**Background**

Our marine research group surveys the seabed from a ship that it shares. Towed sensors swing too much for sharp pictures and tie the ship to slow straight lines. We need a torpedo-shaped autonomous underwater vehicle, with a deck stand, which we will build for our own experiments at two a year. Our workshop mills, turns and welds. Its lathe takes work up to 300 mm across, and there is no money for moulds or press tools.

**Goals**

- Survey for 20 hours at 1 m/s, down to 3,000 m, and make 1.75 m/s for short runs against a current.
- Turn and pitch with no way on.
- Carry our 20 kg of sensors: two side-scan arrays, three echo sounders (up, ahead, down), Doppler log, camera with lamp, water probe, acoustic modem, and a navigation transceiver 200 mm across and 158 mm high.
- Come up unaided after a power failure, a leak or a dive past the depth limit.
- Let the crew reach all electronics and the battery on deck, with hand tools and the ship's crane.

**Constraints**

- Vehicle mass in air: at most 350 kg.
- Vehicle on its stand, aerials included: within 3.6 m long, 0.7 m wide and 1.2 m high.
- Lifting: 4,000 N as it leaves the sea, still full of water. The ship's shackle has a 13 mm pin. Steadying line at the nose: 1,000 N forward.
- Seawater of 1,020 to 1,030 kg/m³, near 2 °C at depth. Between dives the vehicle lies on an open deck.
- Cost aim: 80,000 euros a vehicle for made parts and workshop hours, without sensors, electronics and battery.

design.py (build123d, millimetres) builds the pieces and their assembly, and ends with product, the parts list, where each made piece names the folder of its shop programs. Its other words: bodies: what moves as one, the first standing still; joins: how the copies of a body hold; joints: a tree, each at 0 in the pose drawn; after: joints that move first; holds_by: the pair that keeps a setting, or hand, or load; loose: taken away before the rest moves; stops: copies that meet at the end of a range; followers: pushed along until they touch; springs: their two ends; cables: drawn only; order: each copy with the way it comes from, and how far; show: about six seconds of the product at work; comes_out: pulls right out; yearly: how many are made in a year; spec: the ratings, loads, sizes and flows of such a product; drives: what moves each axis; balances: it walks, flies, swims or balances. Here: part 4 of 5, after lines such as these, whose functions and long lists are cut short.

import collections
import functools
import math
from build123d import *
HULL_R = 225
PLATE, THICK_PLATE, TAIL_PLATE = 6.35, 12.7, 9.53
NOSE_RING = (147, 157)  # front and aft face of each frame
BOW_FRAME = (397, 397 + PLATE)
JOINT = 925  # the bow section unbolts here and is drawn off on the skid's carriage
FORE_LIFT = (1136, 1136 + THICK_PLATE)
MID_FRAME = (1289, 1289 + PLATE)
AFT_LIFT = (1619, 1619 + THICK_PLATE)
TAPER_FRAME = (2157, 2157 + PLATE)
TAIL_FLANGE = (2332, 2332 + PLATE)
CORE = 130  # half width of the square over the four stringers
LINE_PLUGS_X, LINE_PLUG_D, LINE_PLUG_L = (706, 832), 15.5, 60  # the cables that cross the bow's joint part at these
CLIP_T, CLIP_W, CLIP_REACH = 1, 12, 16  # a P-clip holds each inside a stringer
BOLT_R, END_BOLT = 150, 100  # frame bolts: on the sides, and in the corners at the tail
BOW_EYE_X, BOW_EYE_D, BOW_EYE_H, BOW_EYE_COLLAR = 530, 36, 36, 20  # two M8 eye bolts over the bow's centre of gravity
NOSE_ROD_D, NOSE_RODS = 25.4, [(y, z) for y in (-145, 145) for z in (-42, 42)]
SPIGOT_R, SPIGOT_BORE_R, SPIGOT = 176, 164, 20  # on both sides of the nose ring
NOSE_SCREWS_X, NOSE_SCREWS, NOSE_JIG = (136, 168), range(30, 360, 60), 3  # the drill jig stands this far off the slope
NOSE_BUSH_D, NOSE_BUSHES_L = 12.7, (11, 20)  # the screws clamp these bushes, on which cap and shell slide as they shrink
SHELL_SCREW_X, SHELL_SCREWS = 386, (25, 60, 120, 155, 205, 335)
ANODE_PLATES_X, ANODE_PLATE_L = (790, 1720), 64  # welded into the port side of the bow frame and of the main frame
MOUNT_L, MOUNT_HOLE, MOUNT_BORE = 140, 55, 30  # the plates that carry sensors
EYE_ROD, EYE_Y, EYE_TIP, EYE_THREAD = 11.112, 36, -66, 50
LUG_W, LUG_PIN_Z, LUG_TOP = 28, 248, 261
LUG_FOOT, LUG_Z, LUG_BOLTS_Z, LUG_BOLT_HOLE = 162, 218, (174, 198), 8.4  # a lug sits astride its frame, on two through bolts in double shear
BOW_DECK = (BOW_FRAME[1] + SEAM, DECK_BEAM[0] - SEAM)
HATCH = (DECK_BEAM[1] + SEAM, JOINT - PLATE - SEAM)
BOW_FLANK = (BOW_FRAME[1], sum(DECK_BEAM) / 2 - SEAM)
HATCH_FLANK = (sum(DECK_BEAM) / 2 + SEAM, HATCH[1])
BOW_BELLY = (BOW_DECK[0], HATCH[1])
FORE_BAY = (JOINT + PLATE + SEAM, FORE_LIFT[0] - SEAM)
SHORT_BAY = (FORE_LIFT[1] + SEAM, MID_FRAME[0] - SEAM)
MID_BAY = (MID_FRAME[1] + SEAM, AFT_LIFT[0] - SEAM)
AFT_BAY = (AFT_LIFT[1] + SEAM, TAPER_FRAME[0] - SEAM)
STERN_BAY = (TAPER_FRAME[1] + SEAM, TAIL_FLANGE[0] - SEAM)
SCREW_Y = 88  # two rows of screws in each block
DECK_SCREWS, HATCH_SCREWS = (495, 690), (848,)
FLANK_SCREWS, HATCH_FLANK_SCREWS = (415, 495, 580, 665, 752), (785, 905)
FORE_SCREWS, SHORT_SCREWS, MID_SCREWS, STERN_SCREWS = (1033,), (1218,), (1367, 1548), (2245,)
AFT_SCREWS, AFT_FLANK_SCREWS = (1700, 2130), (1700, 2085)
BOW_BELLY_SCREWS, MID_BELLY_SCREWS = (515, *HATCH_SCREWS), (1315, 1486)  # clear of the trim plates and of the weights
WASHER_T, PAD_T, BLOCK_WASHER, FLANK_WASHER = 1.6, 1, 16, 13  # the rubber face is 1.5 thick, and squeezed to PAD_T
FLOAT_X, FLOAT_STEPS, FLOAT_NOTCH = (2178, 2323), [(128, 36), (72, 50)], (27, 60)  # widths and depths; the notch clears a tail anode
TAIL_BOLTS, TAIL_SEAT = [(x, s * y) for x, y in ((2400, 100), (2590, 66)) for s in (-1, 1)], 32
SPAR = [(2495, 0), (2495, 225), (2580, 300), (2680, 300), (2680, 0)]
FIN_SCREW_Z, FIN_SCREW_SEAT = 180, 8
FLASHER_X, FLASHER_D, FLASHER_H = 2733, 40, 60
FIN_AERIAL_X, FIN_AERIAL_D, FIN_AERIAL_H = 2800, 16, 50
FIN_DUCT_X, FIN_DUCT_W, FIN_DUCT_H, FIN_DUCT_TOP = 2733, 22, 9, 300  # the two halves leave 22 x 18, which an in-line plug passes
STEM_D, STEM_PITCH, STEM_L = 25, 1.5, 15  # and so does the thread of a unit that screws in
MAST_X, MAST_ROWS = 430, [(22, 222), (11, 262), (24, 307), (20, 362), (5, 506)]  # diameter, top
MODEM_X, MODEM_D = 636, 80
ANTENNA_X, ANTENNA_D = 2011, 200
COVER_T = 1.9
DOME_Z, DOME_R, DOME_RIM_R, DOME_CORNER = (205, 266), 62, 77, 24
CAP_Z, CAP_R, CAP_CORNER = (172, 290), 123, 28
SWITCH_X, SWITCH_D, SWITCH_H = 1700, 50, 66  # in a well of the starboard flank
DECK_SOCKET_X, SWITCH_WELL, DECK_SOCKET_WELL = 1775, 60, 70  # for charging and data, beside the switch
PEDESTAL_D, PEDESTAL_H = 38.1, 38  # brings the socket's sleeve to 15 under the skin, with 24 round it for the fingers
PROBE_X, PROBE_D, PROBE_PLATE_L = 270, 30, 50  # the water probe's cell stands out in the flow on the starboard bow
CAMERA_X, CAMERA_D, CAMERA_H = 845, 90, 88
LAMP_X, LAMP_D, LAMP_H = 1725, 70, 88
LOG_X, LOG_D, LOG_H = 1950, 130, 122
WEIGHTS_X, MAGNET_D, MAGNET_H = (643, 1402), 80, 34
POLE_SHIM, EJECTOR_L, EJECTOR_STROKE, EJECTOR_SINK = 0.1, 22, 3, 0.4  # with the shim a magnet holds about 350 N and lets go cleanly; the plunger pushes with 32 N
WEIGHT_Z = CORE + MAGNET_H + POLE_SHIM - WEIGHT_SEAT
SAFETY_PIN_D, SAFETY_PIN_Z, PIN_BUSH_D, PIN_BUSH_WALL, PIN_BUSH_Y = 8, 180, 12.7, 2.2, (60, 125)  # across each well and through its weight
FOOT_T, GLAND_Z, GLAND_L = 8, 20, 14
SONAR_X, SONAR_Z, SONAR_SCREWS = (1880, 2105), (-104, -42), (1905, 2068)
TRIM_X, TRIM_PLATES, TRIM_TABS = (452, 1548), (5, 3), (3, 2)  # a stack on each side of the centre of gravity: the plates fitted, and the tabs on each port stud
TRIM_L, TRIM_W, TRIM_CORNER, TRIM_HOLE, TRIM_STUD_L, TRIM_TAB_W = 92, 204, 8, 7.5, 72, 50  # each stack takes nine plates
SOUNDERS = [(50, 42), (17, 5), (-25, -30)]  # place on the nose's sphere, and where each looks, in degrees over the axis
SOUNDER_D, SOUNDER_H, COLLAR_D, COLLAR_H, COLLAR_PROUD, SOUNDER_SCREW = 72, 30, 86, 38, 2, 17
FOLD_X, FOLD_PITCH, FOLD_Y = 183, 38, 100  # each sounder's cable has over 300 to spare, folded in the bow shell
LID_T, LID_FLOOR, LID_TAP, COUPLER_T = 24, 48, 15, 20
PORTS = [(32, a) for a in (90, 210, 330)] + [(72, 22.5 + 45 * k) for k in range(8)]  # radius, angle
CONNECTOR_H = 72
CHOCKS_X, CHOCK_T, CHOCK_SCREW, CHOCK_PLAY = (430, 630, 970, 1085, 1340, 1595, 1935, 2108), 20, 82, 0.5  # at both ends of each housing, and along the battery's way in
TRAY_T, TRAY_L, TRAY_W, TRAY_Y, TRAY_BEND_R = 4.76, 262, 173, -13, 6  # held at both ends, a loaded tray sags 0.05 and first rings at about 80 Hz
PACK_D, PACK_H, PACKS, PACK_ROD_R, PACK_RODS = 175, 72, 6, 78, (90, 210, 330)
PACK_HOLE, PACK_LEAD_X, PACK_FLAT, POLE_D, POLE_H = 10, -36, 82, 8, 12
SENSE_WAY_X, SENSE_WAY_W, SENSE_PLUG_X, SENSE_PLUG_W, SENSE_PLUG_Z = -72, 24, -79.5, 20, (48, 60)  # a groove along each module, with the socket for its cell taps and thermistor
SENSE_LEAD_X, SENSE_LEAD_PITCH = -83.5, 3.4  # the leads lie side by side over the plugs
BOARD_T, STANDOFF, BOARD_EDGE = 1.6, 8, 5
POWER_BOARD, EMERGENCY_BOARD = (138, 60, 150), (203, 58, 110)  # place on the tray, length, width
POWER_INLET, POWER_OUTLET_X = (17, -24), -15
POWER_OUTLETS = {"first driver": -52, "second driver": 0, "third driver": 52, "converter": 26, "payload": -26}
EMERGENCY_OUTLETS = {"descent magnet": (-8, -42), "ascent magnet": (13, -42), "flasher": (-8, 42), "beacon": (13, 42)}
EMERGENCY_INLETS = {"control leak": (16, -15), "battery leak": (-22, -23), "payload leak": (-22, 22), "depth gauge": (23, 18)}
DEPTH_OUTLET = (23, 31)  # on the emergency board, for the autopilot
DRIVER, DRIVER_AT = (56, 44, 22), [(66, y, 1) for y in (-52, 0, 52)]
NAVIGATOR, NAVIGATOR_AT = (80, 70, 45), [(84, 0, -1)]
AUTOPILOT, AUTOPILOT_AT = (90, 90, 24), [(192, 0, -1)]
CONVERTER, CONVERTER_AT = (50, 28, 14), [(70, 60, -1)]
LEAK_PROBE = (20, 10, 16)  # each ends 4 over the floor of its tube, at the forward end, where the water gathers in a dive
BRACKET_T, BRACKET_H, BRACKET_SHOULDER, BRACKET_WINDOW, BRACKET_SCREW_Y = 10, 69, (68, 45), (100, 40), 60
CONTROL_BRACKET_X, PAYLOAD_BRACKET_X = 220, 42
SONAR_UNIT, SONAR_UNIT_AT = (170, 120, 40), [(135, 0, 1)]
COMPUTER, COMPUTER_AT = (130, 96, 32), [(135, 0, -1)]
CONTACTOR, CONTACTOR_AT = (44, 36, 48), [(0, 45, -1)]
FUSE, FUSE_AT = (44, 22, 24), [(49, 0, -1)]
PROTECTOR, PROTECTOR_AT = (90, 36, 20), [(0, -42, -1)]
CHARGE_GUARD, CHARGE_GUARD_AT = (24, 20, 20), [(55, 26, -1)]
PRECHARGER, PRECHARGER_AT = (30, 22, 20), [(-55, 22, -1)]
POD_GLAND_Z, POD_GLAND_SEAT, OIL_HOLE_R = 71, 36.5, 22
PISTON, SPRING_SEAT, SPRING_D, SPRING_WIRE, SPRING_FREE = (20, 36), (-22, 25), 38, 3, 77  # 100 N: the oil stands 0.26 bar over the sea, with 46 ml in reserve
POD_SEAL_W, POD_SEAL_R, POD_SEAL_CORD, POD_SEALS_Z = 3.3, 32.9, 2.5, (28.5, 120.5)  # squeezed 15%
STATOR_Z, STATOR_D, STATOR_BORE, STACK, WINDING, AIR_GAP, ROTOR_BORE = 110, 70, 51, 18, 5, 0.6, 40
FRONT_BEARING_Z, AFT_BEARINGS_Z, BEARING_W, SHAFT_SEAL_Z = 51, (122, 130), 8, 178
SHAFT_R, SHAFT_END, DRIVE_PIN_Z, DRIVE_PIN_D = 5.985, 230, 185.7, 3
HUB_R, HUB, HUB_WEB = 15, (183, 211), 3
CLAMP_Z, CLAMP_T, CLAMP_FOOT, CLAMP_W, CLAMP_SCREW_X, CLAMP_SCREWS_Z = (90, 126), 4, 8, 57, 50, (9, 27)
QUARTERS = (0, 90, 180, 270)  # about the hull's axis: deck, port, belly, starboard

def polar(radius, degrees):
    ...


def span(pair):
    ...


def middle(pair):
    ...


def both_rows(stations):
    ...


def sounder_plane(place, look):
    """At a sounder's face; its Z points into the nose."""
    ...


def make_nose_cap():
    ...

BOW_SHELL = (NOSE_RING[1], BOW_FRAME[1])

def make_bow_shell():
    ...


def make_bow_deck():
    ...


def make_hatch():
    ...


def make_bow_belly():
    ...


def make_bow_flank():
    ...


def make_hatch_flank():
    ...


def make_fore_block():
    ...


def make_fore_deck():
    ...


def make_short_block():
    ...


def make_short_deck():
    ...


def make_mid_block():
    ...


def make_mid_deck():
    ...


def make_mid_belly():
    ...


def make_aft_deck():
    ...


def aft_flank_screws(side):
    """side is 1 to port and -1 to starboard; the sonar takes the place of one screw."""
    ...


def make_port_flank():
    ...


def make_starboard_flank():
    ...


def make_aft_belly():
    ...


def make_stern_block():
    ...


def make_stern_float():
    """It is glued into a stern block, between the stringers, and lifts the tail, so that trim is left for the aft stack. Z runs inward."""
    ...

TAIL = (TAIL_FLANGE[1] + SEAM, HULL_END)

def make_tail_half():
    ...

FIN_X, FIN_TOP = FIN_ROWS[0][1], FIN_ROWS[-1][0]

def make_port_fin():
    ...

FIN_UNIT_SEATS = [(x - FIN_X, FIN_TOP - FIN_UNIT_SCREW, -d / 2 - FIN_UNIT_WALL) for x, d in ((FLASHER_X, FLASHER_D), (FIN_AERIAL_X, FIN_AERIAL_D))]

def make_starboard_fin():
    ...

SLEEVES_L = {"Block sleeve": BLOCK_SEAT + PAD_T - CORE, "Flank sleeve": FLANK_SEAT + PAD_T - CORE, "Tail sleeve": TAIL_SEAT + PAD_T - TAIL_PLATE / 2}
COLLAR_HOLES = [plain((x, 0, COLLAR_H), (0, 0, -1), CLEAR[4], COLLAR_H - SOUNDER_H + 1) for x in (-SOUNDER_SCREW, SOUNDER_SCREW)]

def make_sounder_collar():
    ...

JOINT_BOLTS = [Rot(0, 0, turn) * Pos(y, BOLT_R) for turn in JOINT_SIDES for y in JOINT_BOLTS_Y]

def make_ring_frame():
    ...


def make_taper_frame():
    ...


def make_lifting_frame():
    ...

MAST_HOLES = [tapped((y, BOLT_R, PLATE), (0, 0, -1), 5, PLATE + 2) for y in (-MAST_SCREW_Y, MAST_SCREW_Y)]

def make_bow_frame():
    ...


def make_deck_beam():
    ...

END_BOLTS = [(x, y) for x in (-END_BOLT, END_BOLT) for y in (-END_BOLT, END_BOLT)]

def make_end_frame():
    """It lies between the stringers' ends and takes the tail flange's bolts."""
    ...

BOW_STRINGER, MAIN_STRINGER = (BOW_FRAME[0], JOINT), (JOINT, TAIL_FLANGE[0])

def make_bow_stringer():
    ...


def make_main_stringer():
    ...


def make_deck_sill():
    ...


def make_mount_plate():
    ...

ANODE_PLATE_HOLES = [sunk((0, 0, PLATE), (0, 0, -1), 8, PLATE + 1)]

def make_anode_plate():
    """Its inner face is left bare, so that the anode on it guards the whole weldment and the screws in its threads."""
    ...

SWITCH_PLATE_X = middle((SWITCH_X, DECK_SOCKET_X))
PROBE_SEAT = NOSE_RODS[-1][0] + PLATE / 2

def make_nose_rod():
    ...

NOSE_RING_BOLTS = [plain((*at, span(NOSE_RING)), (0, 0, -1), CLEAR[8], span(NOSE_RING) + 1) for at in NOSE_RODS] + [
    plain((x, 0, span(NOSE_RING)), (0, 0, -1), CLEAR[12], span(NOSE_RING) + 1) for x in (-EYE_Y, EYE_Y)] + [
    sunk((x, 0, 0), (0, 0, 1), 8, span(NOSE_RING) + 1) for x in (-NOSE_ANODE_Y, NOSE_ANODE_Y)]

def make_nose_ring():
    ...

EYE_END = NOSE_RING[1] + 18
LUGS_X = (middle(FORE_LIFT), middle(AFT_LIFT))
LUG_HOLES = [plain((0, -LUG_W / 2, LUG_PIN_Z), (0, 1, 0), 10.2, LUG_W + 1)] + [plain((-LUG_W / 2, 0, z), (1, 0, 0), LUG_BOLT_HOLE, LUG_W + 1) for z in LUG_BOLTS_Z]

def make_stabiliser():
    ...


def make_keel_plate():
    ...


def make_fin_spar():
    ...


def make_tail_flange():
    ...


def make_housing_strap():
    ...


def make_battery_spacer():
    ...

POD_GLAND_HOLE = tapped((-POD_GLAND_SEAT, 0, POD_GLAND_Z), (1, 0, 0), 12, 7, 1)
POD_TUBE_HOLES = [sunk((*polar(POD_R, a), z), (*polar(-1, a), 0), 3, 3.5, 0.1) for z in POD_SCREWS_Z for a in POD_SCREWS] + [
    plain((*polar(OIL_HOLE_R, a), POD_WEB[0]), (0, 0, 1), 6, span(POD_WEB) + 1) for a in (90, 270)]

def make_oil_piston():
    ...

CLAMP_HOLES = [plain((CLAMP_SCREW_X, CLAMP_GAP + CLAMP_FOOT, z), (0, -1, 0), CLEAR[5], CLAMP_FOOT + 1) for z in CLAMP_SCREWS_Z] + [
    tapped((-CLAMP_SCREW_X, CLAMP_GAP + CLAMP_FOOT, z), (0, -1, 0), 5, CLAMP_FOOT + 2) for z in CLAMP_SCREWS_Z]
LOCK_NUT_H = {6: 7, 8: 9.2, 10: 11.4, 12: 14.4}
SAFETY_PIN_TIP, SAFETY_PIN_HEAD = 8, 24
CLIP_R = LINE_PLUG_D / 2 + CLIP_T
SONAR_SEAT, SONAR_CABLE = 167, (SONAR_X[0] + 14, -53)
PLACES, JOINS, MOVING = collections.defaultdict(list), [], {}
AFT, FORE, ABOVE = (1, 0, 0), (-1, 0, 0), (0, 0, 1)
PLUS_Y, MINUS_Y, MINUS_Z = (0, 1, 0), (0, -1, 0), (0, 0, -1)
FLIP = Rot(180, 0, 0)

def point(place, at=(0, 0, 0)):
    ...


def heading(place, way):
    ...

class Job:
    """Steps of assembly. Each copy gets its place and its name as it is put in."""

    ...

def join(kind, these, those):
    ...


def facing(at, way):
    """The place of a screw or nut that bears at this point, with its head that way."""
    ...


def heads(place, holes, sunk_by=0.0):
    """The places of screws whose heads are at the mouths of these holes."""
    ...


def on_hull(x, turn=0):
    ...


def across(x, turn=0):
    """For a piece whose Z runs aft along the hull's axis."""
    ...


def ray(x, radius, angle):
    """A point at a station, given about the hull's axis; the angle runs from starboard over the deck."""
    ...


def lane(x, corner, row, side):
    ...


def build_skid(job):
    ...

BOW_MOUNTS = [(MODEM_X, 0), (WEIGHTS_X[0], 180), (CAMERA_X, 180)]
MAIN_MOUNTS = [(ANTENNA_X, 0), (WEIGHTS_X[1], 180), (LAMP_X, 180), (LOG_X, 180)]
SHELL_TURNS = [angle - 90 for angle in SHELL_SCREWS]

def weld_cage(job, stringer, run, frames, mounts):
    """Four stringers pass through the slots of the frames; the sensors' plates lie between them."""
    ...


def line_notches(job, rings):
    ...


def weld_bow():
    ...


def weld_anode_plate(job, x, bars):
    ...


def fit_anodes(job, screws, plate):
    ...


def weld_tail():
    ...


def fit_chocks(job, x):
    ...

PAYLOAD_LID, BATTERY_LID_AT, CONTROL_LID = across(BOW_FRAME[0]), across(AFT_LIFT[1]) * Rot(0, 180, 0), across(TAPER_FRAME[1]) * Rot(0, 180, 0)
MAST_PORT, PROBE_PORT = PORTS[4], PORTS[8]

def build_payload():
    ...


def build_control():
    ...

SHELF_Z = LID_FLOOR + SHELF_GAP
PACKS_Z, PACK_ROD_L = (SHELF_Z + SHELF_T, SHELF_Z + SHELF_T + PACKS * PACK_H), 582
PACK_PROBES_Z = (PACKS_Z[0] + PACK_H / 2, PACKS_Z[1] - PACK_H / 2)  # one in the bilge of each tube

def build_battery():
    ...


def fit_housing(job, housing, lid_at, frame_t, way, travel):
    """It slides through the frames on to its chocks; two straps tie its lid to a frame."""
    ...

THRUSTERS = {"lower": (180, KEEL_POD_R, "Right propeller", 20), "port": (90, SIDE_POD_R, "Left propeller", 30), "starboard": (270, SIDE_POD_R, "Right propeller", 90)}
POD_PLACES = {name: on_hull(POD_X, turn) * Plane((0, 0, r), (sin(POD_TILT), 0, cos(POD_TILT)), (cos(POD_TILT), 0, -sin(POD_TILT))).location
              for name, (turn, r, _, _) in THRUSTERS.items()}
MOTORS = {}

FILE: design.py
def build_thruster(name):
    job, rotor, piston, tail = (Job(f"{name} {part}") for part in ("thruster", "rotor", "piston", "pod tail"))
    pod, (_, _, propeller, angle) = POD_PLACES[name], THRUSTERS[name]
    shaft_at, aft, screws = pod * Rot(0, 0, angle), heading(pod, ABOVE), heads(pod, POD_TUBE_HOLES[:6], 0.1)
    tube = job.put("Pod tube", pod)
    stator = job.unit(("Motor stack", "Motor windings", "Motor leads"), pod * Pos(0, 0, STATOR_Z) * FLIP, MINUS_Z, 70)
    job.put("Pod gland", pod * facing(POD_GLAND_HOLE["at"], FORE))
    shaft = rotor.put("Thruster shaft", shaft_at)
    magnets = rotor.put("Motor rotor", shaft_at * Pos(0, 0, STATOR_Z) * FLIP, MINUS_Z, 140)
    bearings = [rotor.unit(("Front bearing inner", "Front bearing outer"), shaft_at * Pos(0, 0, FRONT_BEARING_Z), MINUS_Z)]
    bearings += [rotor.unit(("Thrust bearing inner", "Thrust bearing outer"), shaft_at * Pos(0, 0, z), ABOVE, 110) for z in AFT_BEARINGS_Z]
    job.fit(rotor, aft, 100)
    cone = tail.put("Pod tail", pod)
    tail.put("Pod O-ring", pod * Pos(0, 0, POD_SEALS_Z[1] + POD_SEAL_W / 2), MINUS_Z, 12)
    seal = tail.put("Shaft seal", pod * Pos(0, 0, SHAFT_SEAL_Z) * FLIP, ABOVE, 70)
    job.fit(tail, aft, 110)
    job.put("Sunk screw M3x8", screws[3:])
    piston.put("Oil piston", pod)
    piston.put("Pod O-ring", pod * Pos(0, 0, POD_SEALS_Z[0] + POD_SEAL_W / 2), ABOVE, 12)
    job.fit(piston, heading(pod, MINUS_Z), 50)
    filler = pod * Pos(0, 0, SPRING_SEAT[1]) * FLIP  # the pod is filled here under vacuum; the oil is not listed as a piece
    MOVING[f"{name} piston"] = piston.copies + [job.put("Sealing washer", filler, travel=45), job.put("Button screw M5x10", filler * Pos(0, 0, 1), travel=45)]
    job.put("Piston spring", pod * Pos(0, 0, SPRING_SEAT[0]), MINUS_Z, 40)
    job.put("Pod nose", pod, MINUS_Z, 50)
    job.put("Sunk screw M3x8", screws[:3])
    pin = job.put("Drive pin", shaft_at * Pos(0, -11, DRIVE_PIN_Z) * Rot(-90, 0, 0))
    outer = [job.put(propeller, shaft_at, travel=50), job.put("Washer M8", shaft_at * Pos(0, 0, HUB[1])), job.put("Lock nut M8", shaft_at * Pos(0, 0, HUB[1] + WASHER_T)),
             job.put("Shaft anode", shaft_at * Pos(0, 0, HUB[1] + WASHER_T + LOCK_NUT_H[8]))]
    inner_rings = [inner for inner, _ in bearings]
    join("glue", tube, stator[0])
    join("glue", shaft, magnets)
    join("press", shaft, [pin, *inner_rings])
    join("press", cone, seal)
    MOVING[f"{name} rotor"], MOTORS[name] = [shaft, magnets, pin, *inner_rings, *outer], [stator[0], magnets]
    return job


def fit_thruster(job, name):
    job.fit(build_thruster(name), heading(POD_PLACES[name], PLUS_Y), 110)
    places = [POD_PLACES[name] * Pos(0, 0, CLAMP_Z[0]) * Rot(0, 0, a) for a in (0, 180)]
    clamps = job.put("Pod clamp", places, PLUS_Y, 50)
    job.put("Screw M5x25", [head for place in places for head in heads(place, CLAMP_HOLES[:2])])
    join("clamp", clamps, f"Pod tube-{len(PLACES['Pod tube'])}")


# ---------------------------------------------------------------- sensors and skin
WEIGHTS = ("descent", "ascent")


def build_magnet(name, place):
    job = Job(f"{name} magnet")
    magnet = job.put("Release magnet", place)
    body, pin = job.unit(("Ejector body", "Ejector pin"), place * Pos(0, 0, MAGNET_H - EJECTOR_SINK), MINUS_Z, MAGNET_H + 5)
    join("glue", magnet, body)  # it is set to its depth with threadlocker
    MOVING[f"{name} plunger"] = [pin]
    return job


def fit_sensors(job):
    ears, corners = [(0, y) for y in (-MOUNT_HOLE, MOUNT_HOLE)], [(x, y) for x in (-MOUNT_HOLE, MOUNT_HOLE) for y in (-MOUNT_HOLE, MOUNT_HOLE)]
    pieces = ["Acoustic modem", "Release magnet", "Camera", "Navigation antenna", "Release magnet", "Lamp", "Doppler log", "Magnet switch"]
    for piece, (x, turn) in zip(pieces, BOW_MOUNTS + MAIN_MOUNTS + [(SWITCH_X, 270)]):
        place = on_hull(x, turn) * Pos(0, 0, CORE)
        if piece == "Release magnet":
            job.fit(build_magnet(WEIGHTS[WEIGHTS_X.index(x)], place), MINUS_Z, 120)
        else:
            job.put(piece, place, travel=120)
        job.put("Screw M5x14", [place * Pos(*at, FOOT_T) for at in (corners if x in (ANTENNA_X, LOG_X) else ears)], travel=110)
    job.put("Deck socket", on_hull(DECK_SOCKET_X, 270) * Pos(0, 0, CORE + PEDESTAL_H))
    job.put("Mast", on_hull(BOW_FRAME[1]) * Pos(0, 0, BOLT_R), AFT)
    job.put("Screw M5x14", heads(across(BOW_FRAME[0]), MAST_HOLES, -FOOT_T), travel=50)
    for piece, turn, side in (("Port sonar", 90, 1), ("Starboard sonar", 270, -1)):
        job.put(piece, on_hull(SONAR_X[0], turn), travel=100)
        job.put("Screw M6x45", [on_hull(x, turn) * Pos(0, -side * SCREW_Y, SONAR_SEAT) for x in SONAR_SCREWS], travel=80)


def fit_trim(job):
    for x, plates, tabs in zip(TRIM_X, TRIM_PLATES, TRIM_TABS):
        seat = on_hull(x, 180) * Pos(0, 0, CORE)
        job.put("Trim stud", [seat * Pos(0, y, TRIM_STUD_L - PLATE) for y in (-SCREW_Y, SCREW_Y)])
        for k in range(plates + tabs):
            job.put("Trim plate" if k < plates else "Trim tab", seat * Pos(0, 0, k * PLATE), travel=TRIM_STUD_L - k * PLATE)
        job.put("Lock nut M6", [seat * Pos(0, -SCREW_Y, plates * PLATE), seat * Pos(0, SCREW_Y, (plates + tabs) * PLATE)])


BLOCKS = [  # piece, bay, the sides that it lies on, its screws
    ("Bow flank", BOW_FLANK, (90, 270), both_rows(FLANK_SCREWS)), ("Hatch flank", HATCH_FLANK, (90, 270), both_rows(HATCH_FLANK_SCREWS)),
    ("Bow belly", BOW_BELLY, (180,), both_rows(BOW_BELLY_SCREWS)), ("Bow deck", BOW_DECK, (0,), both_rows(DECK_SCREWS)),
    ("Hatch", HATCH, (0,), both_rows(HATCH_SCREWS)), ("Fore block", FORE_BAY, (90, 270, 180), both_rows(FORE_SCREWS)),
    ("Fore deck", FORE_BAY, (0,), both_rows(FORE_SCREWS)), ("Short block", SHORT_BAY, (90, 270, 180), both_rows(SHORT_SCREWS)),
    ("Short deck", SHORT_BAY, (0,), both_rows(SHORT_SCREWS)), ("Mid block", MID_BAY, (90, 270), both_rows(MID_SCREWS)),
    ("Mid deck", MID_BAY, (0,), both_rows(MID_SCREWS)),
    ("Mid belly", MID_BAY, (180,), both_rows(MID_BELLY_SCREWS)), ("Aft deck", AFT_BAY, (0,), both_rows(AFT_SCREWS)),
    ("Port flank", AFT_BAY, (90,), aft_flank_screws(1)), ("Starboard flank", AFT_BAY, (270,), aft_flank_screws(-1)),
    ("Aft belly", AFT_BAY, (180,), both_rows(AFT_SCREWS)), ("Stern block", STERN_BAY, QUARTERS, both_rows(STERN_SCREWS))]


def fit_foam_screws(job, feet, flank):
    """feet are the places on the frame where the sleeves stand."""
    sleeve, screw = ("Flank sleeve", "Washer screw M6x70") if flank else ("Block sleeve", "Washer screw M6x45")
    job.put(sleeve, feet, travel=100)
    job.put(screw, [foot * Pos(0, 0, SLEEVES_L[sleeve] - PAD_T) for foot in feet], travel=100)


def fit_block(job, piece, bay, turn):
    """The stern's deck and flanks bring their floats with them; its belly has none, since it stays on when the control housing is drawn."""
    place, travel = on_hull(bay[0], turn), MAST_ROWS[-1][1] if bay == BOW_DECK else 170
    if bay == STERN_BAY and turn != 180:
        block = Job(f"stern block at {turn}")
        join("glue", block.put(piece, place), block.put("Stern float", on_hull(FLOAT_X[0], turn) * Pos(0, 0, CORE) * FLIP))
        job.fit(block, heading(place, ABOVE), travel)
    else:
        job.put(piece, place, travel=travel)


def fit_blocks(job):
    for piece, bay, turns, screws in BLOCKS:
        for turn in turns:
            fit_block(job, piece, bay, turn)
        fit_foam_screws(job, [on_hull(x, turn) * Pos(0, y, CORE) for turn in turns for x, y in screws], bay in (BOW_FLANK, HATCH_FLANK))
    for belly, x in zip(("Bow belly-1", "Mid belly-1"), WEIGHTS_X):
        join("glue", belly, job.put("Pin bush", [on_hull(x) * facing((0, side * PIN_BUSH_Y[0], -SAFETY_PIN_Z), (0, side, 0)) for side in (1, -1)], travel=90))
    for piece, x, top in (("Modem dome", MODEM_X, DOME_Z[1]), ("Antenna cap", ANTENNA_X, CAP_Z[1])):
        job.put(piece, on_hull(x) * Pos(0, 0, top - COVER_T) * FLIP, MINUS_Z, 130)
        job.put("Button screw M6x12", on_hull(x) * Pos(0, 0, top))


def fit_nose(job):
    ring, cap, ring_at = Job("nose ring"), Job("nose cap"), across(NOSE_RING[0])
    job.put("Bow shell", on_hull(BOW_SHELL[0]), FORE, span(BOW_SHELL) + 10)
    fit_foam_screws(job, [on_hull(SHELL_SCREW_X, turn) * Pos(0, 0, CORE) for turn in SHELL_TURNS], flank=True)
    job.put("Water probe", on_hull(PROBE_X, 270) * Pos(0, 0, PROBE_SEAT), travel=100)
    ring.put("Nose eye", across(EYE_END) * Rot(0, 180, 0))
    ring.put("Nut M12", [ring_at * Pos(y, 0, 0) * FLIP for y in (-EYE_Y, EYE_Y)], MINUS_Z, 50)
    ring.put("Nose ring", ring_at, travel=50)
    ring.put("Lock nut M12", [ring_at * Pos(y, 0, span(NOSE_RING)) for y in (-EYE_Y, EYE_Y)])
    fit_anodes(ring, heads(ring_at, NOSE_RING_BOLTS[-2:]), span(NOSE_RING))
    job.fit(ring, FORE, 40)
    job.put("Screw M8x25", [ring_at * Pos(at) * FLIP for at in NOSE_RODS])
    foam = cap.put("Nose cap", on_hull(0))
    for k, sounder in enumerate(SOUNDERS, 1):
        unit, place = Job(f"sounder {k}"), on_hull(0) * sounder_plane(*sounder).location
        join("glue", foam, unit.put("Sounder collar", place))
        unit.put("Echo sounder", place, MINUS_Z, 50)
        unit.put("Screw M4x16", heads(place, COLLAR_HOLES))
        cap.fit(unit, heading(place, MINUS_Z), 70)
    job.fit(cap, FORE, NOSE_RING[0] - EYE_TIP + 10)
    for bush, screw, x, length in zip(("Cap bush", "Shell bush"), ("Sunk screw M5x20", "Sunk screw M5x30"), NOSE_SCREWS_X, NOSE_BUSHES_L):
        feet = [on_hull(x, angle - 90) * Pos(0, 0, SPIGOT_R) for angle in NOSE_SCREWS]
        job.put(bush, feet)
        job.put(screw, [foot * Pos(0, 0, length) for foot in feet], travel=35)


def build_tail():
    job, fin, fin_at = weld_tail(), Job("fin"), on_hull(FIN_X, 90)
    job.put("Cup square bolt", [across(TAIL_FLANGE[1]) * Pos(at) for at in END_BOLTS])
    job.put("Tail half", [on_hull(TAIL[0], turn) for turn in (0, 180)], path=[(9, 0, 0), (0, 0, 340)])
    job.put("Tail sleeve", [on_hull(x, turn) * Pos(0, y, TAIL_PLATE / 2) for turn in (0, 180) for x, y in TAIL_BOLTS], travel=150)
    job.put("Washer screw M6x80", [on_hull(x) * Pos(0, y, TAIL_SEAT) for x, y in TAIL_BOLTS], travel=180)
    for piece, z in (("Bonded washer", TAIL_SEAT), ("Lock nut M6", TAIL_SEAT + PAD_T + WASHER_T)):
        job.put(piece, [on_hull(x, 180) * Pos(0, y, z) for x, y in TAIL_BOLTS], travel=120)
    for name in THRUSTERS:
        fit_thruster(job, name)
    join("glue", fin.put("Starboard fin", fin_at), fin.put("Port fin", fin_at, travel=50))
    for piece, x in (("Flasher", FLASHER_X), ("Fin aerial", FIN_AERIAL_X)):
        fin.put(piece, on_hull(x) * Pos(0, 0, FIN_TOP), travel=FLASHER_H + 10)
    fin.put("Screw M4x16", [fin_at * facing(seat, MINUS_Z) for seat in FIN_UNIT_SEATS])
    job.fit(fin, ABOVE, 300)
    job.put("Screw M5x35", on_hull(FIN_X + FIN_SCREW_SEAT) * facing((0, 0, FIN_SCREW_Z), FORE), travel=45)
    return job


def fit_lugs(job):
    lugs = [on_hull(x) for x in LUGS_X]
    job.put("Rail lug", lugs, travel=HULL_R - LUG_FOOT + 10)
    bolts = [head for lug in lugs for head in heads(lug, LUG_HOLES[1:])]
    job.put("Bolt M8x40", bolts, travel=45)
    job.put("Lock nut M8", [bolt * FLIP * Pos(0, 0, LUG_W) for bolt in bolts])


def fit_rail(job):
    job.put("Lifting rail", on_hull(LUGS_X[0], 90) * Pos(0, 0, -THICK_PLATE / 2), PLUS_Y, 40)
    bolts = [head for x in LUGS_X for head in heads(on_hull(x), LUG_HOLES[:1])]
    job.put("Bolt M10x45", bolts, travel=50)
    job.put("Lock nut M10", [bolt * FLIP * Pos(0, 0, LUG_W) for bolt in bolts])


# Each cable that crosses the bow's joint: the station of its plug, and its lane
LINE_PLUGS = {"antenna": (LINE_PLUGS_X[1], 45, 0, 1), "link": (LINE_PLUGS_X[1], 135, 2, 0), "port sonar": (LINE_PLUGS_X[1], 225, 1, -1),
              "starboard sonar": (LINE_PLUGS_X[0], 315, 1, 1), "descent magnet": (LINE_PLUGS_X[1], 315, 2, 0)}
PLUG_PLACES = {name: across(x, corner - 45) * Pos(CHOCK_SCREW + CLIP_REACH, CORE - PLATE - CLIP_R) for name, (x, corner, _, _) in LINE_PLUGS.items()}


def fit_line_plugs(job):
    for place in PLUG_PLACES.values():
        way_in, screw = [(-CHOCK_SCREW, -CHOCK_SCREW, 0), (0, 0, 260)], place * facing((-CLIP_REACH, CLIP_R + PLATE, 0), PLUS_Y)
        clip = job.put("Plug clip", place, path=way_in)
        join("clamp", clip, job.put("Line plug", place, path=[(0, 0, 40), *way_in]))
        job.put("Sunk screw M6x20", screw * Pos(0, 0, -0.2))
        job.put("Lock nut M6", place * Pos(-CLIP_REACH, CLIP_R - 2 * CLIP_T) * Rot(90, 0, 0), path=[(0, 0, CHOCK_SCREW), (0, 260, 0)])


PIN_DRAW = 2 * PIN_BUSH_Y[1] + SAFETY_PIN_TIP + SAFETY_PIN_HEAD


def build_vehicle():
    job, bow = Job("vehicle"), weld_bow()
    frames = [("Ring frame", JOINT), ("Lifting frame", FORE_LIFT[0]), ("Ring frame", MID_FRAME[0]), ("Lifting frame", AFT_LIFT[0]),
              ("Taper frame", TAPER_FRAME[0]), ("End frame", TAIL_FLANGE[0] - PLATE)]
    rings, bars = weld_cage(job, "Main stringer", MAIN_STRINGER, frames, MAIN_MOUNTS)
    plate = job.put("Switch plate", on_hull(SWITCH_PLATE_X, 270) * Pos(0, 0, CORE - PLATE))
    join("weld", plate, [*bars[1:3], job.put("Socket pedestal", on_hull(DECK_SOCKET_X, 270) * Pos(0, 0, CORE))])
    weld_anode_plate(job, ANODE_PLATES_X[1], bars)
    line_notches(job, rings[:-1])
    for x in CHOCKS_X:
        fit_chocks(bow if x < JOINT else job, x)
    fit_line_plugs(bow)
    for frame, x in zip((bow, job), ANODE_PLATES_X):
        fit_anodes(frame, heads(on_hull(x, 90) * Pos(0, 0, CORE - PLATE), ANODE_PLATE_HOLES), PLATE)
    bow.put("Eye bolt", [on_hull(x) * Pos(0, y, CORE) for x, y in both_rows([BOW_EYE_X])])
    fit_housing(bow, build_payload(), PAYLOAD_LID, PLATE, FORE, 640)
    fit_housing(job, build_battery(), BATTERY_LID_AT, THICK_PLATE, FORE, 800)
    fit_housing(job, build_control(), CONTROL_LID, PLATE, AFT, 570)
    job.fit(bow, FORE, 40)
    job.put("Bolt M10x30", [across(JOINT - PLATE) * bolt * FLIP for bolt in JOINT_BOLTS], travel=35)
    job.put("Lock nut M10", [across(JOINT + PLATE) * bolt for bolt in JOINT_BOLTS], path=[(0, 0, 24), (0, 100, 0)])
    job.fit(build_tail(), AFT, 50)
    job.put("Lock nut M8", [across(TAIL_FLANGE[0] - PLATE, turn) * Pos(END_BOLT, END_BOLT) * FLIP for turn in QUARTERS], path=[(0, 0, 30), (0, END_BOLT, 0), (END_BOLT, 0, 0)])
    for fit in (fit_sensors, fit_trim, fit_lugs, fit_blocks, fit_nose, fit_rail):
        fit(job)
    for name, x in zip(WEIGHTS, WEIGHTS_X):
        MOVING[f"{name} weight"] = [job.put("Drop weight", on_hull(x, 180) * Pos(0, 0, WEIGHT_Z), travel=80)]
        MOVING[f"{name} pin"] = [job.put("Safety pin", on_hull(x, 270) * Pos(0, SAFETY_PIN_Z, PIN_BUSH_Y[1]), travel=PIN_DRAW)]
    MOVING["key"] = [job.put("Switch key", on_hull(SWITCH_X, 270) * Pos(0, 0, CORE + SWITCH_H), travel=45)]
    return job


ORDER = Job()
build_skid(ORDER)
ORDER.fit(build_vehicle(), ABOVE, 200)
JOINS += [["Short block-3", "Saddle-1", "rests"], ["Mid belly-1", "Saddle-2", "rests"], ["Stern block-3", "Tail saddle-1", "rests"]]


# ================================================================ harness
# Supply   50.4 V when full, 90 Ah (3.9 kWh): six modules in series -> protector -> 40 A fuse -> main contactor -> battery cable (4 pins a pole).
#          Each module's sense lead (its three cell points and its thermistor) -> protector, which so sees all 13 taps and six temperatures,
#          balances the cells, and cuts off charge or load on any of them.
#          5 A time-lag fuse -> precharger, whose own transistor fills the bus through 4.7 ohms (11 A at most), and which closes the contactor after 0.1 s.
#          1 A fuse -> switch cable -> magnet switch -> the precharger's enable input: the switch carries only that signal, 2 mA.
#          Unscrewing the key opens transistor and contactor, and stops everything.
#          Deck socket -> deck cable -> charge guard (15 A fuse and ideal diode, so that the pins are dead) -> protector; two pins a pole.
#          The socket's data pair goes on through the battery cable to the autopilot.
# Rails    50.4 V, 30 A: power board -> 15 A fuses -> three drivers; 5 A fuses -> converter, and link cable -> payload. The blade fuses are of 58 V.
#          24 V, 6 A: converter -> autopilot, inertial unit, log, lamp and emergency board, which makes its own 5 V, for the depth gauge too.
#          24 V and 12 V, 2 A: sonar unit and survey computer -> their sensors.
# Drives   Each driver -> its thruster cable (three phases on two pins each, five Hall leads) -> gland -> motor: 8.2 A, and 23 A for a few seconds.
#          One bus from the autopilot brings the three their commands and the enable line. There are no brakes.
# Stop     The emergency board holds both release magnets (24 V, 0.13 A each), and lets the descent weight go when the autopilot raises its drop line.
#          If the heartbeat fails, a leak probe is wet or the depth gauge passes its limit, it drops both, takes the enable line from the drivers,
#          and takes the 24 V from flasher and beacon, which then start on their own cells. A dead battery does the same.
#          The probes of the battery and payload housings reach it on a pair of the battery cable and of the link cable.
#          Its plugs are alike only where their pins are: supply JST VH2, outlets XH2, probes PH2, depth gauge XH3, depth lead PH3.
#          On deck and on the crane the safety pins carry the weights, and the caps of flasher and beacon are turned to off.
#          A weight is slid in from starboard (the descent weight on a batten across the guide bars), lifted by its finger holes until its vees
#          have found the bushes, and pinned.
#          Once the vehicle is live, it is pressed home on its magnet by hand; the pins are drawn by lanyards when the vehicle is afloat.
# Sensors  Camera and water probe -> survey computer -> sonar unit. Sounders, side-scan arrays, modem and antenna -> sonar unit -> link cable -> autopilot.
#          Mast -> 50 ohm coaxial cable and connector -> sonar unit. The camera's flash contact -> a pair of the link cable -> lamp cable -> lamp.
#          Log -> inertial unit -> autopilot. Depth gauge -> emergency board, which reads it and hands it on, with its 5 V as the reference,
#          -> depth lead -> the autopilot's analogue input. Each has the cable of its name below.
UNDER_FOAM = 126  # a cable passes between a housing and the blocks at this radius


def cable(d, corners, place=on_hull(0), bend=3.6, finish="black rubber"):
    """A cable along straight runs, with its corners rounded to so many diameters."""
    corners = [Vector(corner) for corner in corners]
    ways = [(b - a).normalized() for a, b in zip(corners, corners[1:])]
    stops = [(corners[0], ways[0])]
    for corner, before, after in zip(corners[1:], ways, ways[1:]):
        reach = bend * d * math.tan(math.radians(before.get_angle(after)) / 2)
        if reach > 0.5:
            stops += [(corner - before * reach, before), (corner + after * reach, after)]
    stops.append((corners[-1], ways[-1]))
    return {"d": d, "finish": finish, "through": [["hull", point(place, at), heading(place, way)] for at, way in stops]}


def from_lid(x, way, angle, corner, row, side, loop=36):
    """From the plug in an outer port, round the lid's rim into a lane; way is the side that the plugs point to."""
    tip = x + way * CONNECTOR_H
    return [ray(tip, PORTS[3][0], angle), ray(tip + way * loop, PORTS[3][0], angle), lane(tip + way * loop, corner, row, side)]


def from_payload(*port, **more):
    return from_lid(BOW_FRAME[0], -1, *port, **more)


def from_control(*port, **more):
    return from_lid(TAPER_FRAME[1], 1, *port, **more)


def to_gland(x, d, way, side, reach=54):
    """Out through the frame, past the end of a unit's plate, and into its gland; side is 90 on deck and 270 below."""
    tip = x + way * (d / 2 + GLAND_L)
    return [ray(tip + way * reach, UNDER_FOAM, side), ray(tip + way * 14, CORE + GLAND_Z, side), ray(tip, CORE + GLAND_Z, side)]


def to_foot(x, side):
    return [ray(x, CORE - GLAND_L - 50, side), ray(x, CORE - GLAND_L, side)]


def plug_lane(name):
    return LINE_PLUGS[name][1:]


def over_joint(name, d, fore, aft):
    """The two halves of a cable that crosses the bow's joint; each leaves its lane for one end of the line plug."""
    x, plug = LINE_PLUGS[name][0], on_hull(0).inverse() * PLUG_PLACES[name]
    front, back = ([lane(x + way * 70, *plug_lane(name)), *(point(plug, (0, 0, way * (LINE_PLUG_L / 2 + lead))) for lead in (9, 0))] for way in (-1, 1))
    return {f"{name}, bow": cable(d, [*fore, *(at for at in front if at[0] > fore[-1][0] + 20)]), name: cable(d, [*back[::-1], *aft])}


def side_scan_cable(name, angle, y):
    return over_joint(name, 4, from_payload(angle, *plug_lane(name)),
                      [lane(SONAR_CABLE[0] - 60, *plug_lane(name)), (SONAR_CABLE[0] - 25, y * 106, -76), *((x, y * out, z) for x, out, z in SONAR_BACK)])


def sounder_cable(sounder, port, depth):
    """Its fold draws out as the nose cap comes forward over the eye."""
    face, tip = sounder_plane(*sounder), BOW_FRAME[0] - CONNECTOR_H
    knee = face.origin + face.z_dir * depth
    fold = [(FOLD_X + k * FOLD_PITCH, side * FOLD_Y, knee.Z) for k, side in ((2, -1), (1, -1), (1, 1), (0, 1), (0, 0))]
    return cable(5, [ray(tip, *port), ray(fold[0][0], *port), *fold, knee, face.origin + face.z_dir * (COLLAR_H + 8)])


def thruster_cable(name, port, run):
    """run leads from the tail flange to the plate's opening; there the cable steps into the plate's plane and enters the gland."""
    pod, tip = on_hull(0).inverse() * POD_PLACES[name], TAPER_FRAME[1] + CONNECTOR_H
    step, gland = (TAIL_PLATE / 2 + 5) * (-1 if name == "starboard" else 1), -POD_GLAND_SEAT - 20
    ends = [point(pod, (gland - out, y, POD_GLAND_Z)) for out, y in ((run[-1], step), (30, step), (6, 0), (-25, 0))]
    return cable(7, [ray(tip, *port), ray(tip + 15, *port), *run[:-1], *ends])


def fin_cable(angle, y, top):
    tip, z = TAPER_FRAME[1] + CONNECTOR_H, TAIL_PLATE / 2 + 22
    return cable(4, [ray(tip, PORTS[3][0], angle), ray(tip + 15, PORTS[3][0], angle), (TAIL_FLANGE[0] - 10, y, z), (SPAR[-1][0] + 10, y, z), *top])


def dry_lead(lid_at, port, *corners, d=3):
    """Inside a housing, from a connector's stem; the corners are in the lid's frame."""
    return cable(d, [(*polar(*port), 15), (*polar(*port), corners[0]), *corners[1:]], lid_at, finish="red plastic")


def port_to_port(lid_at, a, b):
    """A pair that only passes through a housing."""
    ends, z = [polar(*port) for port in (a, b)], LID_FLOOR + 15
    return dry_lead(lid_at, a, z, (*(0.8 * middle(pair) for pair in zip(*ends)), z), (*ends[1], z), (*ends[1], 15))


def on_tray(x, y, height):
    """A point over (or under) the tray, in the lid's frame."""
    return y, TRAY_Y + (TRAY_T + height if height > 0 else height), LID_FLOOR + x


def tray_lead(lid_at, port, x, y, height):
    """It runs along the housing, and comes square on to the top of a module or a board."""
    clear = math.copysign(max(abs(height) + 14, abs(polar(*port)[1] - TRAY_Y)), height)
    return dry_lead(lid_at, port, LID_FLOOR + 12, on_tray(x - 24, y, clear), on_tray(x, y, clear), on_tray(x, y, height))


def jumper(lid_at, a, b, rise):
    """A lead from the top of one module or board to the top of another."""
    return cable(3, [on_tray(*a), on_tray(*a[:2], rise), on_tray(*b[:2], rise), on_tray(*b)], lid_at, finish="red plastic")


def round_tray(a, b, rise=32, lid_at=CONTROL_LID, by=()):
    """A lead from a module under the tray, round its edge, to a board or module on top."""
    edge = TRAY_W / 2 + 6
    corners = [a, (*a[:2], a[2] - 20), (a[0], edge, -20), (a[0], edge, 32), *((*at, rise) for at in (*by, b[:2])), b]
    return cable(3, [on_tray(*corner) for corner in corners], lid_at, finish="red plastic")


def sense_lead(k):
    """From a module's socket, along the grooves over the plugs of the modules before it, and round the shelf to the protector."""
    y, z, over = (k - (PACKS - 1) / 2) * SENSE_LEAD_PITCH, PACKS_Z[0] + k * PACK_H + SENSE_PLUG_Z[0], SHELF_Z - PROTECTOR[2] - 14
    plug, inlet = middle((SENSE_WAY_X, SENSE_PLUG_X)), (-14, y - 36)
    corners = [(plug, y, z), (plug, y, z - 12), (SENSE_LEAD_X, y, z - 36), (SENSE_LEAD_X, y, over), (*inlet, over), (*inlet, SHELF_Z - PROTECTOR[2])]
    return cable(3, corners, BATTERY_LID_AT, finish="white plastic")


def emergency_socket(name):
    x, y = (EMERGENCY_OUTLETS | EMERGENCY_INLETS)[name]
    return EMERGENCY_BOARD[0] + x, y, BOARD_TOP


BATTERY_TIP, BOARD_TOP = AFT_LIFT[1] + CONNECTOR_H, STANDOFF + BOARD_T
BILGE = -PACK_FLAT - 11  # the height of the leak probes' leads in a housing
SONAR_BACK = [(SONAR_CABLE[0], CORE - 20, SONAR_CABLE[1] - 9), (SONAR_CABLE[0], CORE, SONAR_CABLE[1])]

WET_CABLES = {
    **{f"sounder {k + 1}": sounder_cable(SOUNDERS[k], PORTS[k], depth) for k, depth in enumerate((84, 70, 76))},
    "mast": cable(5, [*from_payload(67.5, 45, 0, 0)[:2], ray(BOW_FRAME[0] - CONNECTOR_H - 36, BOLT_R, 90), ray(BOW_FRAME[1] - 22, BOLT_R, 90)]),
    "modem": cable(5, [*from_payload(112.5, 135, 0, -1), lane(CHOCKS_X[0] + CHOCK_T, 135, 0, -1), ray(477, 127, 118), ray(504, 127, 102), *to_gland(MODEM_X, MODEM_D - 6, -1, 90)]),
    **over_joint("antenna", 6, from_payload(22.5, *plug_lane("antenna")), [lane(1700, *plug_lane("antenna")), ray(1745, 110, 70), *to_gland(ANTENNA_X, ANTENNA_D, -1, 90)]),
    **over_joint("link", 8, from_payload(157.5, *plug_lane("link")), from_control(157.5, *plug_lane("link"))[::-1]),
    "water probe": cable(5, [ray(BOW_FRAME[0] - CONNECTOR_H, *PROBE_PORT), ray(PROBE_X, *PROBE_PORT), ray(PROBE_X, 90, 312), ray(PROBE_X, 100, 0), ray(PROBE_X, PROBE_SEAT - STEM_L, 0)]),
    "camera": cable(6, [*from_payload(292.5, 315, 0, -1), lane(CAMERA_X, 315, 0, -1), *to_foot(CAMERA_X, 270)]),
    **side_scan_cable("port sonar", 202.5, -1),
    **side_scan_cable("starboard sonar", 337.5, 1),
    "battery": cable(10, [ray(BATTERY_TIP, 32, 330), ray(BATTERY_TIP + 38, 32, 330), lane(BATTERY_TIP + 38, 45, 2, 0), *from_control(22.5, 45, 2, 0, loop=40)[::-1]], bend=3.3),
    "switch": cable(4, [ray(BATTERY_TIP, *PORTS[0]), ray(BATTERY_TIP + 20, *PORTS[0]), *to_foot(SWITCH_X, 0)]),
    "deck": cable(7, [ray(BATTERY_TIP, *PORTS[1]), ray(DECK_SOCKET_X, *PORTS[1]), ray(DECK_SOCKET_X, 70, 0), ray(DECK_SOCKET_X, CORE + PEDESTAL_H - STEM_L, 0)]),
    "lamp": cable(6, [*from_control(202.5, 225, 2, 0), lane(LAMP_X, 225, 2, 0), *to_foot(LAMP_X, 270)]),
    "log": cable(5, [*from_control(247.5, 225, 0, 1), lane(TAPER_FRAME[0] - 8, 225, 0, 1), ray(2124, 127, 244), ray(2102, 127, 258), *to_gland(LOG_X, LOG_D - 4, 1, 270)]),
    "ascent magnet": cable(4, [*from_control(292.5, 315, 0, 0), lane(1680, 315, 0, 0), lane(1558, 315, 0, 0), ray(1541, 127, 298), ray(1525, 127, 283),
                               ray(1510, UNDER_FOAM, 270), *to_gland(WEIGHTS_X[1], MAGNET_D, 1, 270, 36)]),
    **over_joint("descent magnet", 4, [*to_gland(WEIGHTS_X[0], MAGNET_D, 1, 270)[::-1], (770, 30, -117), (772, 80, -117)], from_control(337.5, *plug_lane("descent magnet"))[::-1]),
    "flasher": fin_cable(67.5, 9, [(FIN_DUCT_X - 4, 3, 60), (FIN_DUCT_X - 4, 0, 130), (FIN_DUCT_X - 4, 0, FIN_TOP - FLASHER_H)]),
    "beacon": fin_cable(112.5, -9, [(FIN_DUCT_X + 4, -3, 60), (FIN_DUCT_X + 4, 0, 130), (FIN_DUCT_X + 4, 0, FIN_DUCT_TOP - 85), (FIN_AERIAL_X, 0, FIN_DUCT_TOP), (FIN_AERIAL_X, 0, FIN_TOP - FIN_AERIAL_H)]),
    "lower thruster": thruster_cable("lower", (32, 90), [(TAIL_FLANGE[0] - 10, 9.8, -26), 144]),
    "port thruster": thruster_cable("port", (32, 210), [(TAIL_FLANGE[0] - 10, -22, -9.8), 113]),
    "starboard thruster": thruster_cable("starboard", (32, 330), [(TAIL_FLANGE[0] - 10, 22, -9.8), 113]),
}
DRIVER_FRONT, DRIVER_BACK = (DRIVER_AT[0][0] + way * DRIVER[0] / 2 for way in (-1, 1))
DRY_LEADS = [
    *(dry_lead(CONTROL_LID, port, LID_FLOOR + 4, on_tray(DRIVER_FRONT - 8, y, 15), on_tray(DRIVER_FRONT, y, 15), d=4) for port, y in zip(PORTS[:3], (0, -40, 40))),
    *(jumper(CONTROL_LID, (DRIVER_BACK - 10, y, DRIVER[2]), (POWER_BOARD[0] + POWER_OUTLET_X, y, BOARD_TOP), 38) for _, y, _ in DRIVER_AT),
    tray_lead(CONTROL_LID, PORTS[6], POWER_BOARD[0] + POWER_INLET[0], POWER_INLET[1], BOARD_TOP),
    tray_lead(CONTROL_LID, PORTS[3], POWER_BOARD[0] + POWER_OUTLET_X, POWER_OUTLETS["payload"], BOARD_TOP),
    *(tray_lead(CONTROL_LID, PORTS[k], *emergency_socket(name)) for k, name in ((5, "flasher"), (4, "beacon"))),
    *(dry_lead(CONTROL_LID, PORTS[k], LID_FLOOR + 30, on_tray(80, -95, -drop), on_tray(x - 50, -95, -drop), on_tray(x - 24, -90, 30), on_tray(x, -66, 30), on_tray(x, y, 30), on_tray(x, y, top))
      for k, drop, (x, y, top) in ((7, 4, emergency_socket("descent magnet")), (8, 10, emergency_socket("ascent magnet")))),
    dry_lead(CONTROL_LID, PORTS[9], LID_FLOOR + 8, on_tray(32, 24, -36), on_tray(NAVIGATOR_AT[0][0] - NAVIGATOR[0] / 2, 24, -36)),
    tray_lead(CONTROL_LID, PORTS[10], CONVERTER_AT[0][0], CONVERTER_AT[0][1], -CONVERTER[2]),
    jumper(CONTROL_LID, (NAVIGATOR_AT[0][0] + 25, 0, -NAVIGATOR[2]), (AUTOPILOT_AT[0][0], 0, -AUTOPILOT[2]), -60),
    jumper(CONTROL_LID, (CONVERTER_AT[0][0] + 8, CONVERTER_AT[0][1] - 8, -CONVERTER[2]), (AUTOPILOT_AT[0][0], 36, -AUTOPILOT[2]), -40),
    round_tray((CONVERTER_AT[0][0] + 20, CONVERTER_AT[0][1], -CONVERTER[2]), (POWER_BOARD[0] + POWER_OUTLET_X, POWER_OUTLETS["converter"], BOARD_TOP)),
    round_tray((AUTOPILOT_AT[0][0] + 8, 36, -AUTOPILOT[2]), (EMERGENCY_BOARD[0] - 16, 4, BOARD_TOP)),
    round_tray((AUTOPILOT_AT[0][0] - 30, 36, -AUTOPILOT[2]), (DRIVER_BACK - 24, 64, DRIVER[2]), 36),
    *(jumper(CONTROL_LID, (DRIVER_FRONT + 14, a[1] + 10, DRIVER[2]), (DRIVER_FRONT + 14, b[1] - 10, DRIVER[2]), 34) for a, b in zip(DRIVER_AT, DRIVER_AT[1:])),
    *(dry_lead(CONTROL_LID, port, LID_FLOOR + 10, on_tray(14, y, -24), on_tray(44, y, -38), on_tray(AUTOPILOT_AT[0][0] - 38, y, -38), on_tray(AUTOPILOT_AT[0][0] - 38, y, -AUTOPILOT[2]))
      for port, y in ((PORTS[3], 41), (PORTS[6], -41))),
    round_tray((COMPUTER_AT[0][0], 36, -COMPUTER[2]), (SONAR_UNIT_AT[0][0], 45, SONAR_UNIT[2]), 60, PAYLOAD_LID),
    # the flash contact, and the deck socket's data pair
    port_to_port(PAYLOAD_LID, PORTS[9], PORTS[6]), port_to_port(CONTROL_LID, PORTS[3], PORTS[10]), port_to_port(BATTERY_LID_AT, PORTS[2], PORTS[1]),
    # the depth gauge and the leak probes
    dry_lead(CONTROL_LID, (0, 0), LID_FLOOR + 12, on_tray(16, 18, 50), on_tray(*emergency_socket("depth gauge")[:2], 50), on_tray(*emergency_socket("depth gauge"))),
    round_tray((AUTOPILOT_AT[0][0] - 10, 36, -AUTOPILOT[2]), (EMERGENCY_BOARD[0] + DEPTH_OUTLET[0], DEPTH_OUTLET[1], BOARD_TOP), 46, by=[(226, 60)]),
    *(tray_lead(CONTROL_LID, PORTS[k], *emergency_socket(name)) for k, name in ((6, "battery leak"), (3, "payload leak"))),
    cable(3, [on_tray(CONTROL_BRACKET_X - BRACKET_T / 2, 0, BILGE - TRAY_Y), on_tray(CONTROL_BRACKET_X - 20, 0, BILGE - TRAY_Y), on_tray(CONTROL_BRACKET_X - 12, 60, -56),
              on_tray(CONTROL_BRACKET_X - 8, TRAY_W / 2 + 6, -16), on_tray(CONTROL_BRACKET_X - 8, TRAY_W / 2 + 6, 32), on_tray(*emergency_socket("control leak")[:2], 32),
              on_tray(*emergency_socket("control leak"))], CONTROL_LID, finish="red plastic"),
    dry_lead(PAYLOAD_LID, PORTS[6], LID_FLOOR + 22, (-50, -60, LID_FLOOR + 22), (0, BILGE, LID_FLOOR + 22), (0, BILGE, LID_FLOOR + PAYLOAD_BRACKET_X - BRACKET_T / 2)),
    dry_lead(BATTERY_LID_AT, PORTS[1], LID_FLOOR + 14, (0, BILGE, LID_FLOOR + 36), (0, BILGE, PACK_PROBES_Z[0] - LEAK_PROBE[0] / 2)),
    cable(3, [(0, BILGE, PACK_PROBES_Z[0] + LEAK_PROBE[0] / 2), (0, BILGE, PACK_PROBES_Z[0] + 30), (0, -PACK_FLAT - 3, PACK_PROBES_Z[0] + 60),
              (0, -PACK_FLAT - 3, PACK_PROBES_Z[1] - 60), (0, BILGE, PACK_PROBES_Z[1] - 30), (0, BILGE, PACK_PROBES_Z[1] - LEAK_PROBE[0] / 2)], BATTERY_LID_AT, finish="red plastic"),
    # the payload's sensors
    *(dry_lead(PAYLOAD_LID, PORTS[k], LID_FLOOR + 6, on_tray(38, y, height), on_tray(SONAR_UNIT_AT[0][0] - SONAR_UNIT[0] / 2, y, height))
      for k, y, height in ((0, 0, 30), (1, -28, 14), (2, 28, 14), (7, -52, 13), (10, 52, 13), (3, 52, 30), (6, -52, 30), (4, 22, 34), (5, -22, 34))),
    *(dry_lead(PAYLOAD_LID, PORTS[k], LID_FLOOR + 6, on_tray(54, y, -20), on_tray(COMPUTER_AT[0][0] - COMPUTER[0] / 2, y, -20)) for k, y in ((8, -28), (9, 28))),
    # the battery
    *(dry_lead(BATTERY_LID_AT, port, LID_FLOOR + 6, (x, y, SHELF_Z - CONTACTOR[2] - 14), (x, y, SHELF_Z - size[2]), d=d)
      for port, (x, y), size, d in ((PORTS[0], (-62, 16), PRECHARGER, 3), (PORTS[1], (-14, 36), CONTACTOR, 5), (PORTS[2], (62, 24), CHARGE_GUARD, 4))),
    cable(4, [(49, 22, SHELF_Z - CHARGE_GUARD[2]), (49, 22, SHELF_Z - 56), (20, -42, SHELF_Z - 56), (20, -42, SHELF_Z - PROTECTOR[2])], BATTERY_LID_AT, finish="red plastic"),
    cable(4, [(-48, 28, SHELF_Z - PRECHARGER[2]), (-48, 28, SHELF_Z - 40), (-CONTACTOR[0] / 2, 45, SHELF_Z - 40)], BATTERY_LID_AT, finish="red plastic"),
    cable(5, [(0, -42, SHELF_Z - PROTECTOR[2]), (0, -42, SHELF_Z - 46), (0, 0, SHELF_Z - 46), (0, 0, PACKS_Z[0] + POLE_H + 1)], BATTERY_LID_AT, finish="black plastic"),
    cable(5, [(PACK_LEAD_X, -42, SHELF_Z - PROTECTOR[2]), (PACK_LEAD_X, -42, SHELF_Z - 46), (PACK_LEAD_X, 0, SHELF_Z - 46), (PACK_LEAD_X, 0, PACKS_Z[1] + 30),
              (0, 0, PACKS_Z[1] + 30), (0, 0, PACKS_Z[1] + POLE_H)], BATTERY_LID_AT, 3.4, "red plastic"),
    cable(5, [(38, -42, SHELF_Z - PROTECTOR[2]), (38, -42, SHELF_Z - 46), (60, 0, SHELF_Z - 46), (60, 0, SHELF_Z - FUSE[2])], BATTERY_LID_AT, finish="red plastic"),
    cable(5, [(38, 0, SHELF_Z - FUSE[2]), (38, 0, SHELF_Z - 43), (44, 45, SHELF_Z - 43), (CONTACTOR[0] / 2, 45, SHELF_Z - 43)], BATTERY_LID_AT, finish="red plastic"),
    dry_lead(BATTERY_LID_AT, PORTS[1], LID_FLOOR + 6, (-24, -54, SHELF_Z - 62), (-24, -54, SHELF_Z - PROTECTOR[2]), d=5) | {"finish": "black plastic"},
    # the switch's feed, the precharger's own feed and its return, and the cell taps and thermistors
    dry_lead(BATTERY_LID_AT, PORTS[0], LID_FLOOR + 6, (49, -6, SHELF_Z - 70), (49, -6, SHELF_Z - FUSE[2])),
    cable(3, [(x, y, SHELF_Z - 14) for x, y in ((27, 7), (14, 7), (-10, 16), (-40, 16))], BATTERY_LID_AT, finish="red plastic"),
    cable(3, [(-43, y, SHELF_Z - 12) for y in (11, -24)], BATTERY_LID_AT, finish="black plastic"),
    *(sense_lead(k) for k in range(PACKS)),
]
CABLES = [*WET_CABLES.values(), *DRY_LEADS]


def copies(piece, solid):
    return [place * solid for place in PLACES[piece]]


if __name__ == "__main__":
    assembly = Compound(children=[
        *copies("Nose cap", make_nose_cap()),  # Nose cap
        *copies("Bow shell", make_bow_shell()),  # Bow shell
        *copies("Bow deck", make_bow_deck()),  # Bow deck
        *copies("Hatch", make_hatch()),  # Hatch
        *copies("Bow belly", make_bow_belly()),  # Bow belly
        *copies("Bow flank", make_bow_flank()),  # Bow flank
        *copies("Hatch flank", make_hatch_flank()),  # Hatch flank
        *copies("Fore block", make_fore_block()),  # Fore block
        *copies("Fore deck", make_fore_deck()),  # Fore deck
        *copies("Short block", make_short_block()),  # Short block
        *copies("Short deck", make_short_deck()),  # Short deck
        *copies("Mid block", make_mid_block()),  # Mid block
        *copies("Mid deck", make_mid_deck()),  # Mid deck
        *copies("Mid belly", make_mid_belly()),  # Mid belly
        *copies("Aft deck", make_aft_deck()),  # Aft deck
        *copies("Port flank", make_port_flank()),  # Port flank
        *copies("Starboard flank", make_starboard_flank()),  # Starboard flank
        *copies("Aft belly", make_aft_belly()),  # Aft belly
        *copies("Stern block", make_stern_block()),  # Stern block
        *copies("Stern float", make_stern_float()),  # Stern float
        *copies("Tail half", make_tail_half()),  # Tail half
        *copies("Port fin", make_port_fin()),  # Port fin
        *copies("Starboard fin", make_starboard_fin()),  # Starboard fin
        *copies("Bow frame", make_bow_frame()),  # Bow frame
        *copies("Deck beam", make_deck_beam()),  # Deck beam
        *copies("Ring frame", make_ring_frame()),  # Ring frame
        *copies("Lifting frame", make_lifting_frame()),  # Lifting frame
        *copies("Taper frame", make_taper_frame()),  # Taper frame
        *copies("End frame", make_end_frame()),  # End frame
        *copies("Bow stringer", make_bow_stringer()),  # Bow stringer
        *copies("Main stringer", make_main_stringer()),  # Main stringer
        *copies("Deck sill", make_deck_sill()),  # Deck sill
        *copies("Mount plate", make_mount_plate()),  # Mount plate
        *copies("Anode plate", make_anode_plate()),  # Anode plate
        *copies("Nose rod", make_nose_rod()),  # Nose rod
        *copies("Nose ring", make_nose_ring()),  # Nose ring
        *copies("Housing strap", make_housing_strap()),  # Housing strap
        *copies("Battery spacer", make_battery_spacer()),  # Battery spacer
        *copies("Oil piston", make_oil_piston()),  # Oil piston
        *copies("Sounder collar", make_sounder_collar()),  # Sounder collar
        *copies("Tail flange", make_tail_flange()),  # Tail flange
        *copies("Stabiliser", make_stabiliser()),  # Stabiliser
        *copies("Keel plate", make_keel_plate()),  # Keel plate
        *copies("Fin spar", make_fin_spar()),  # Fin spar
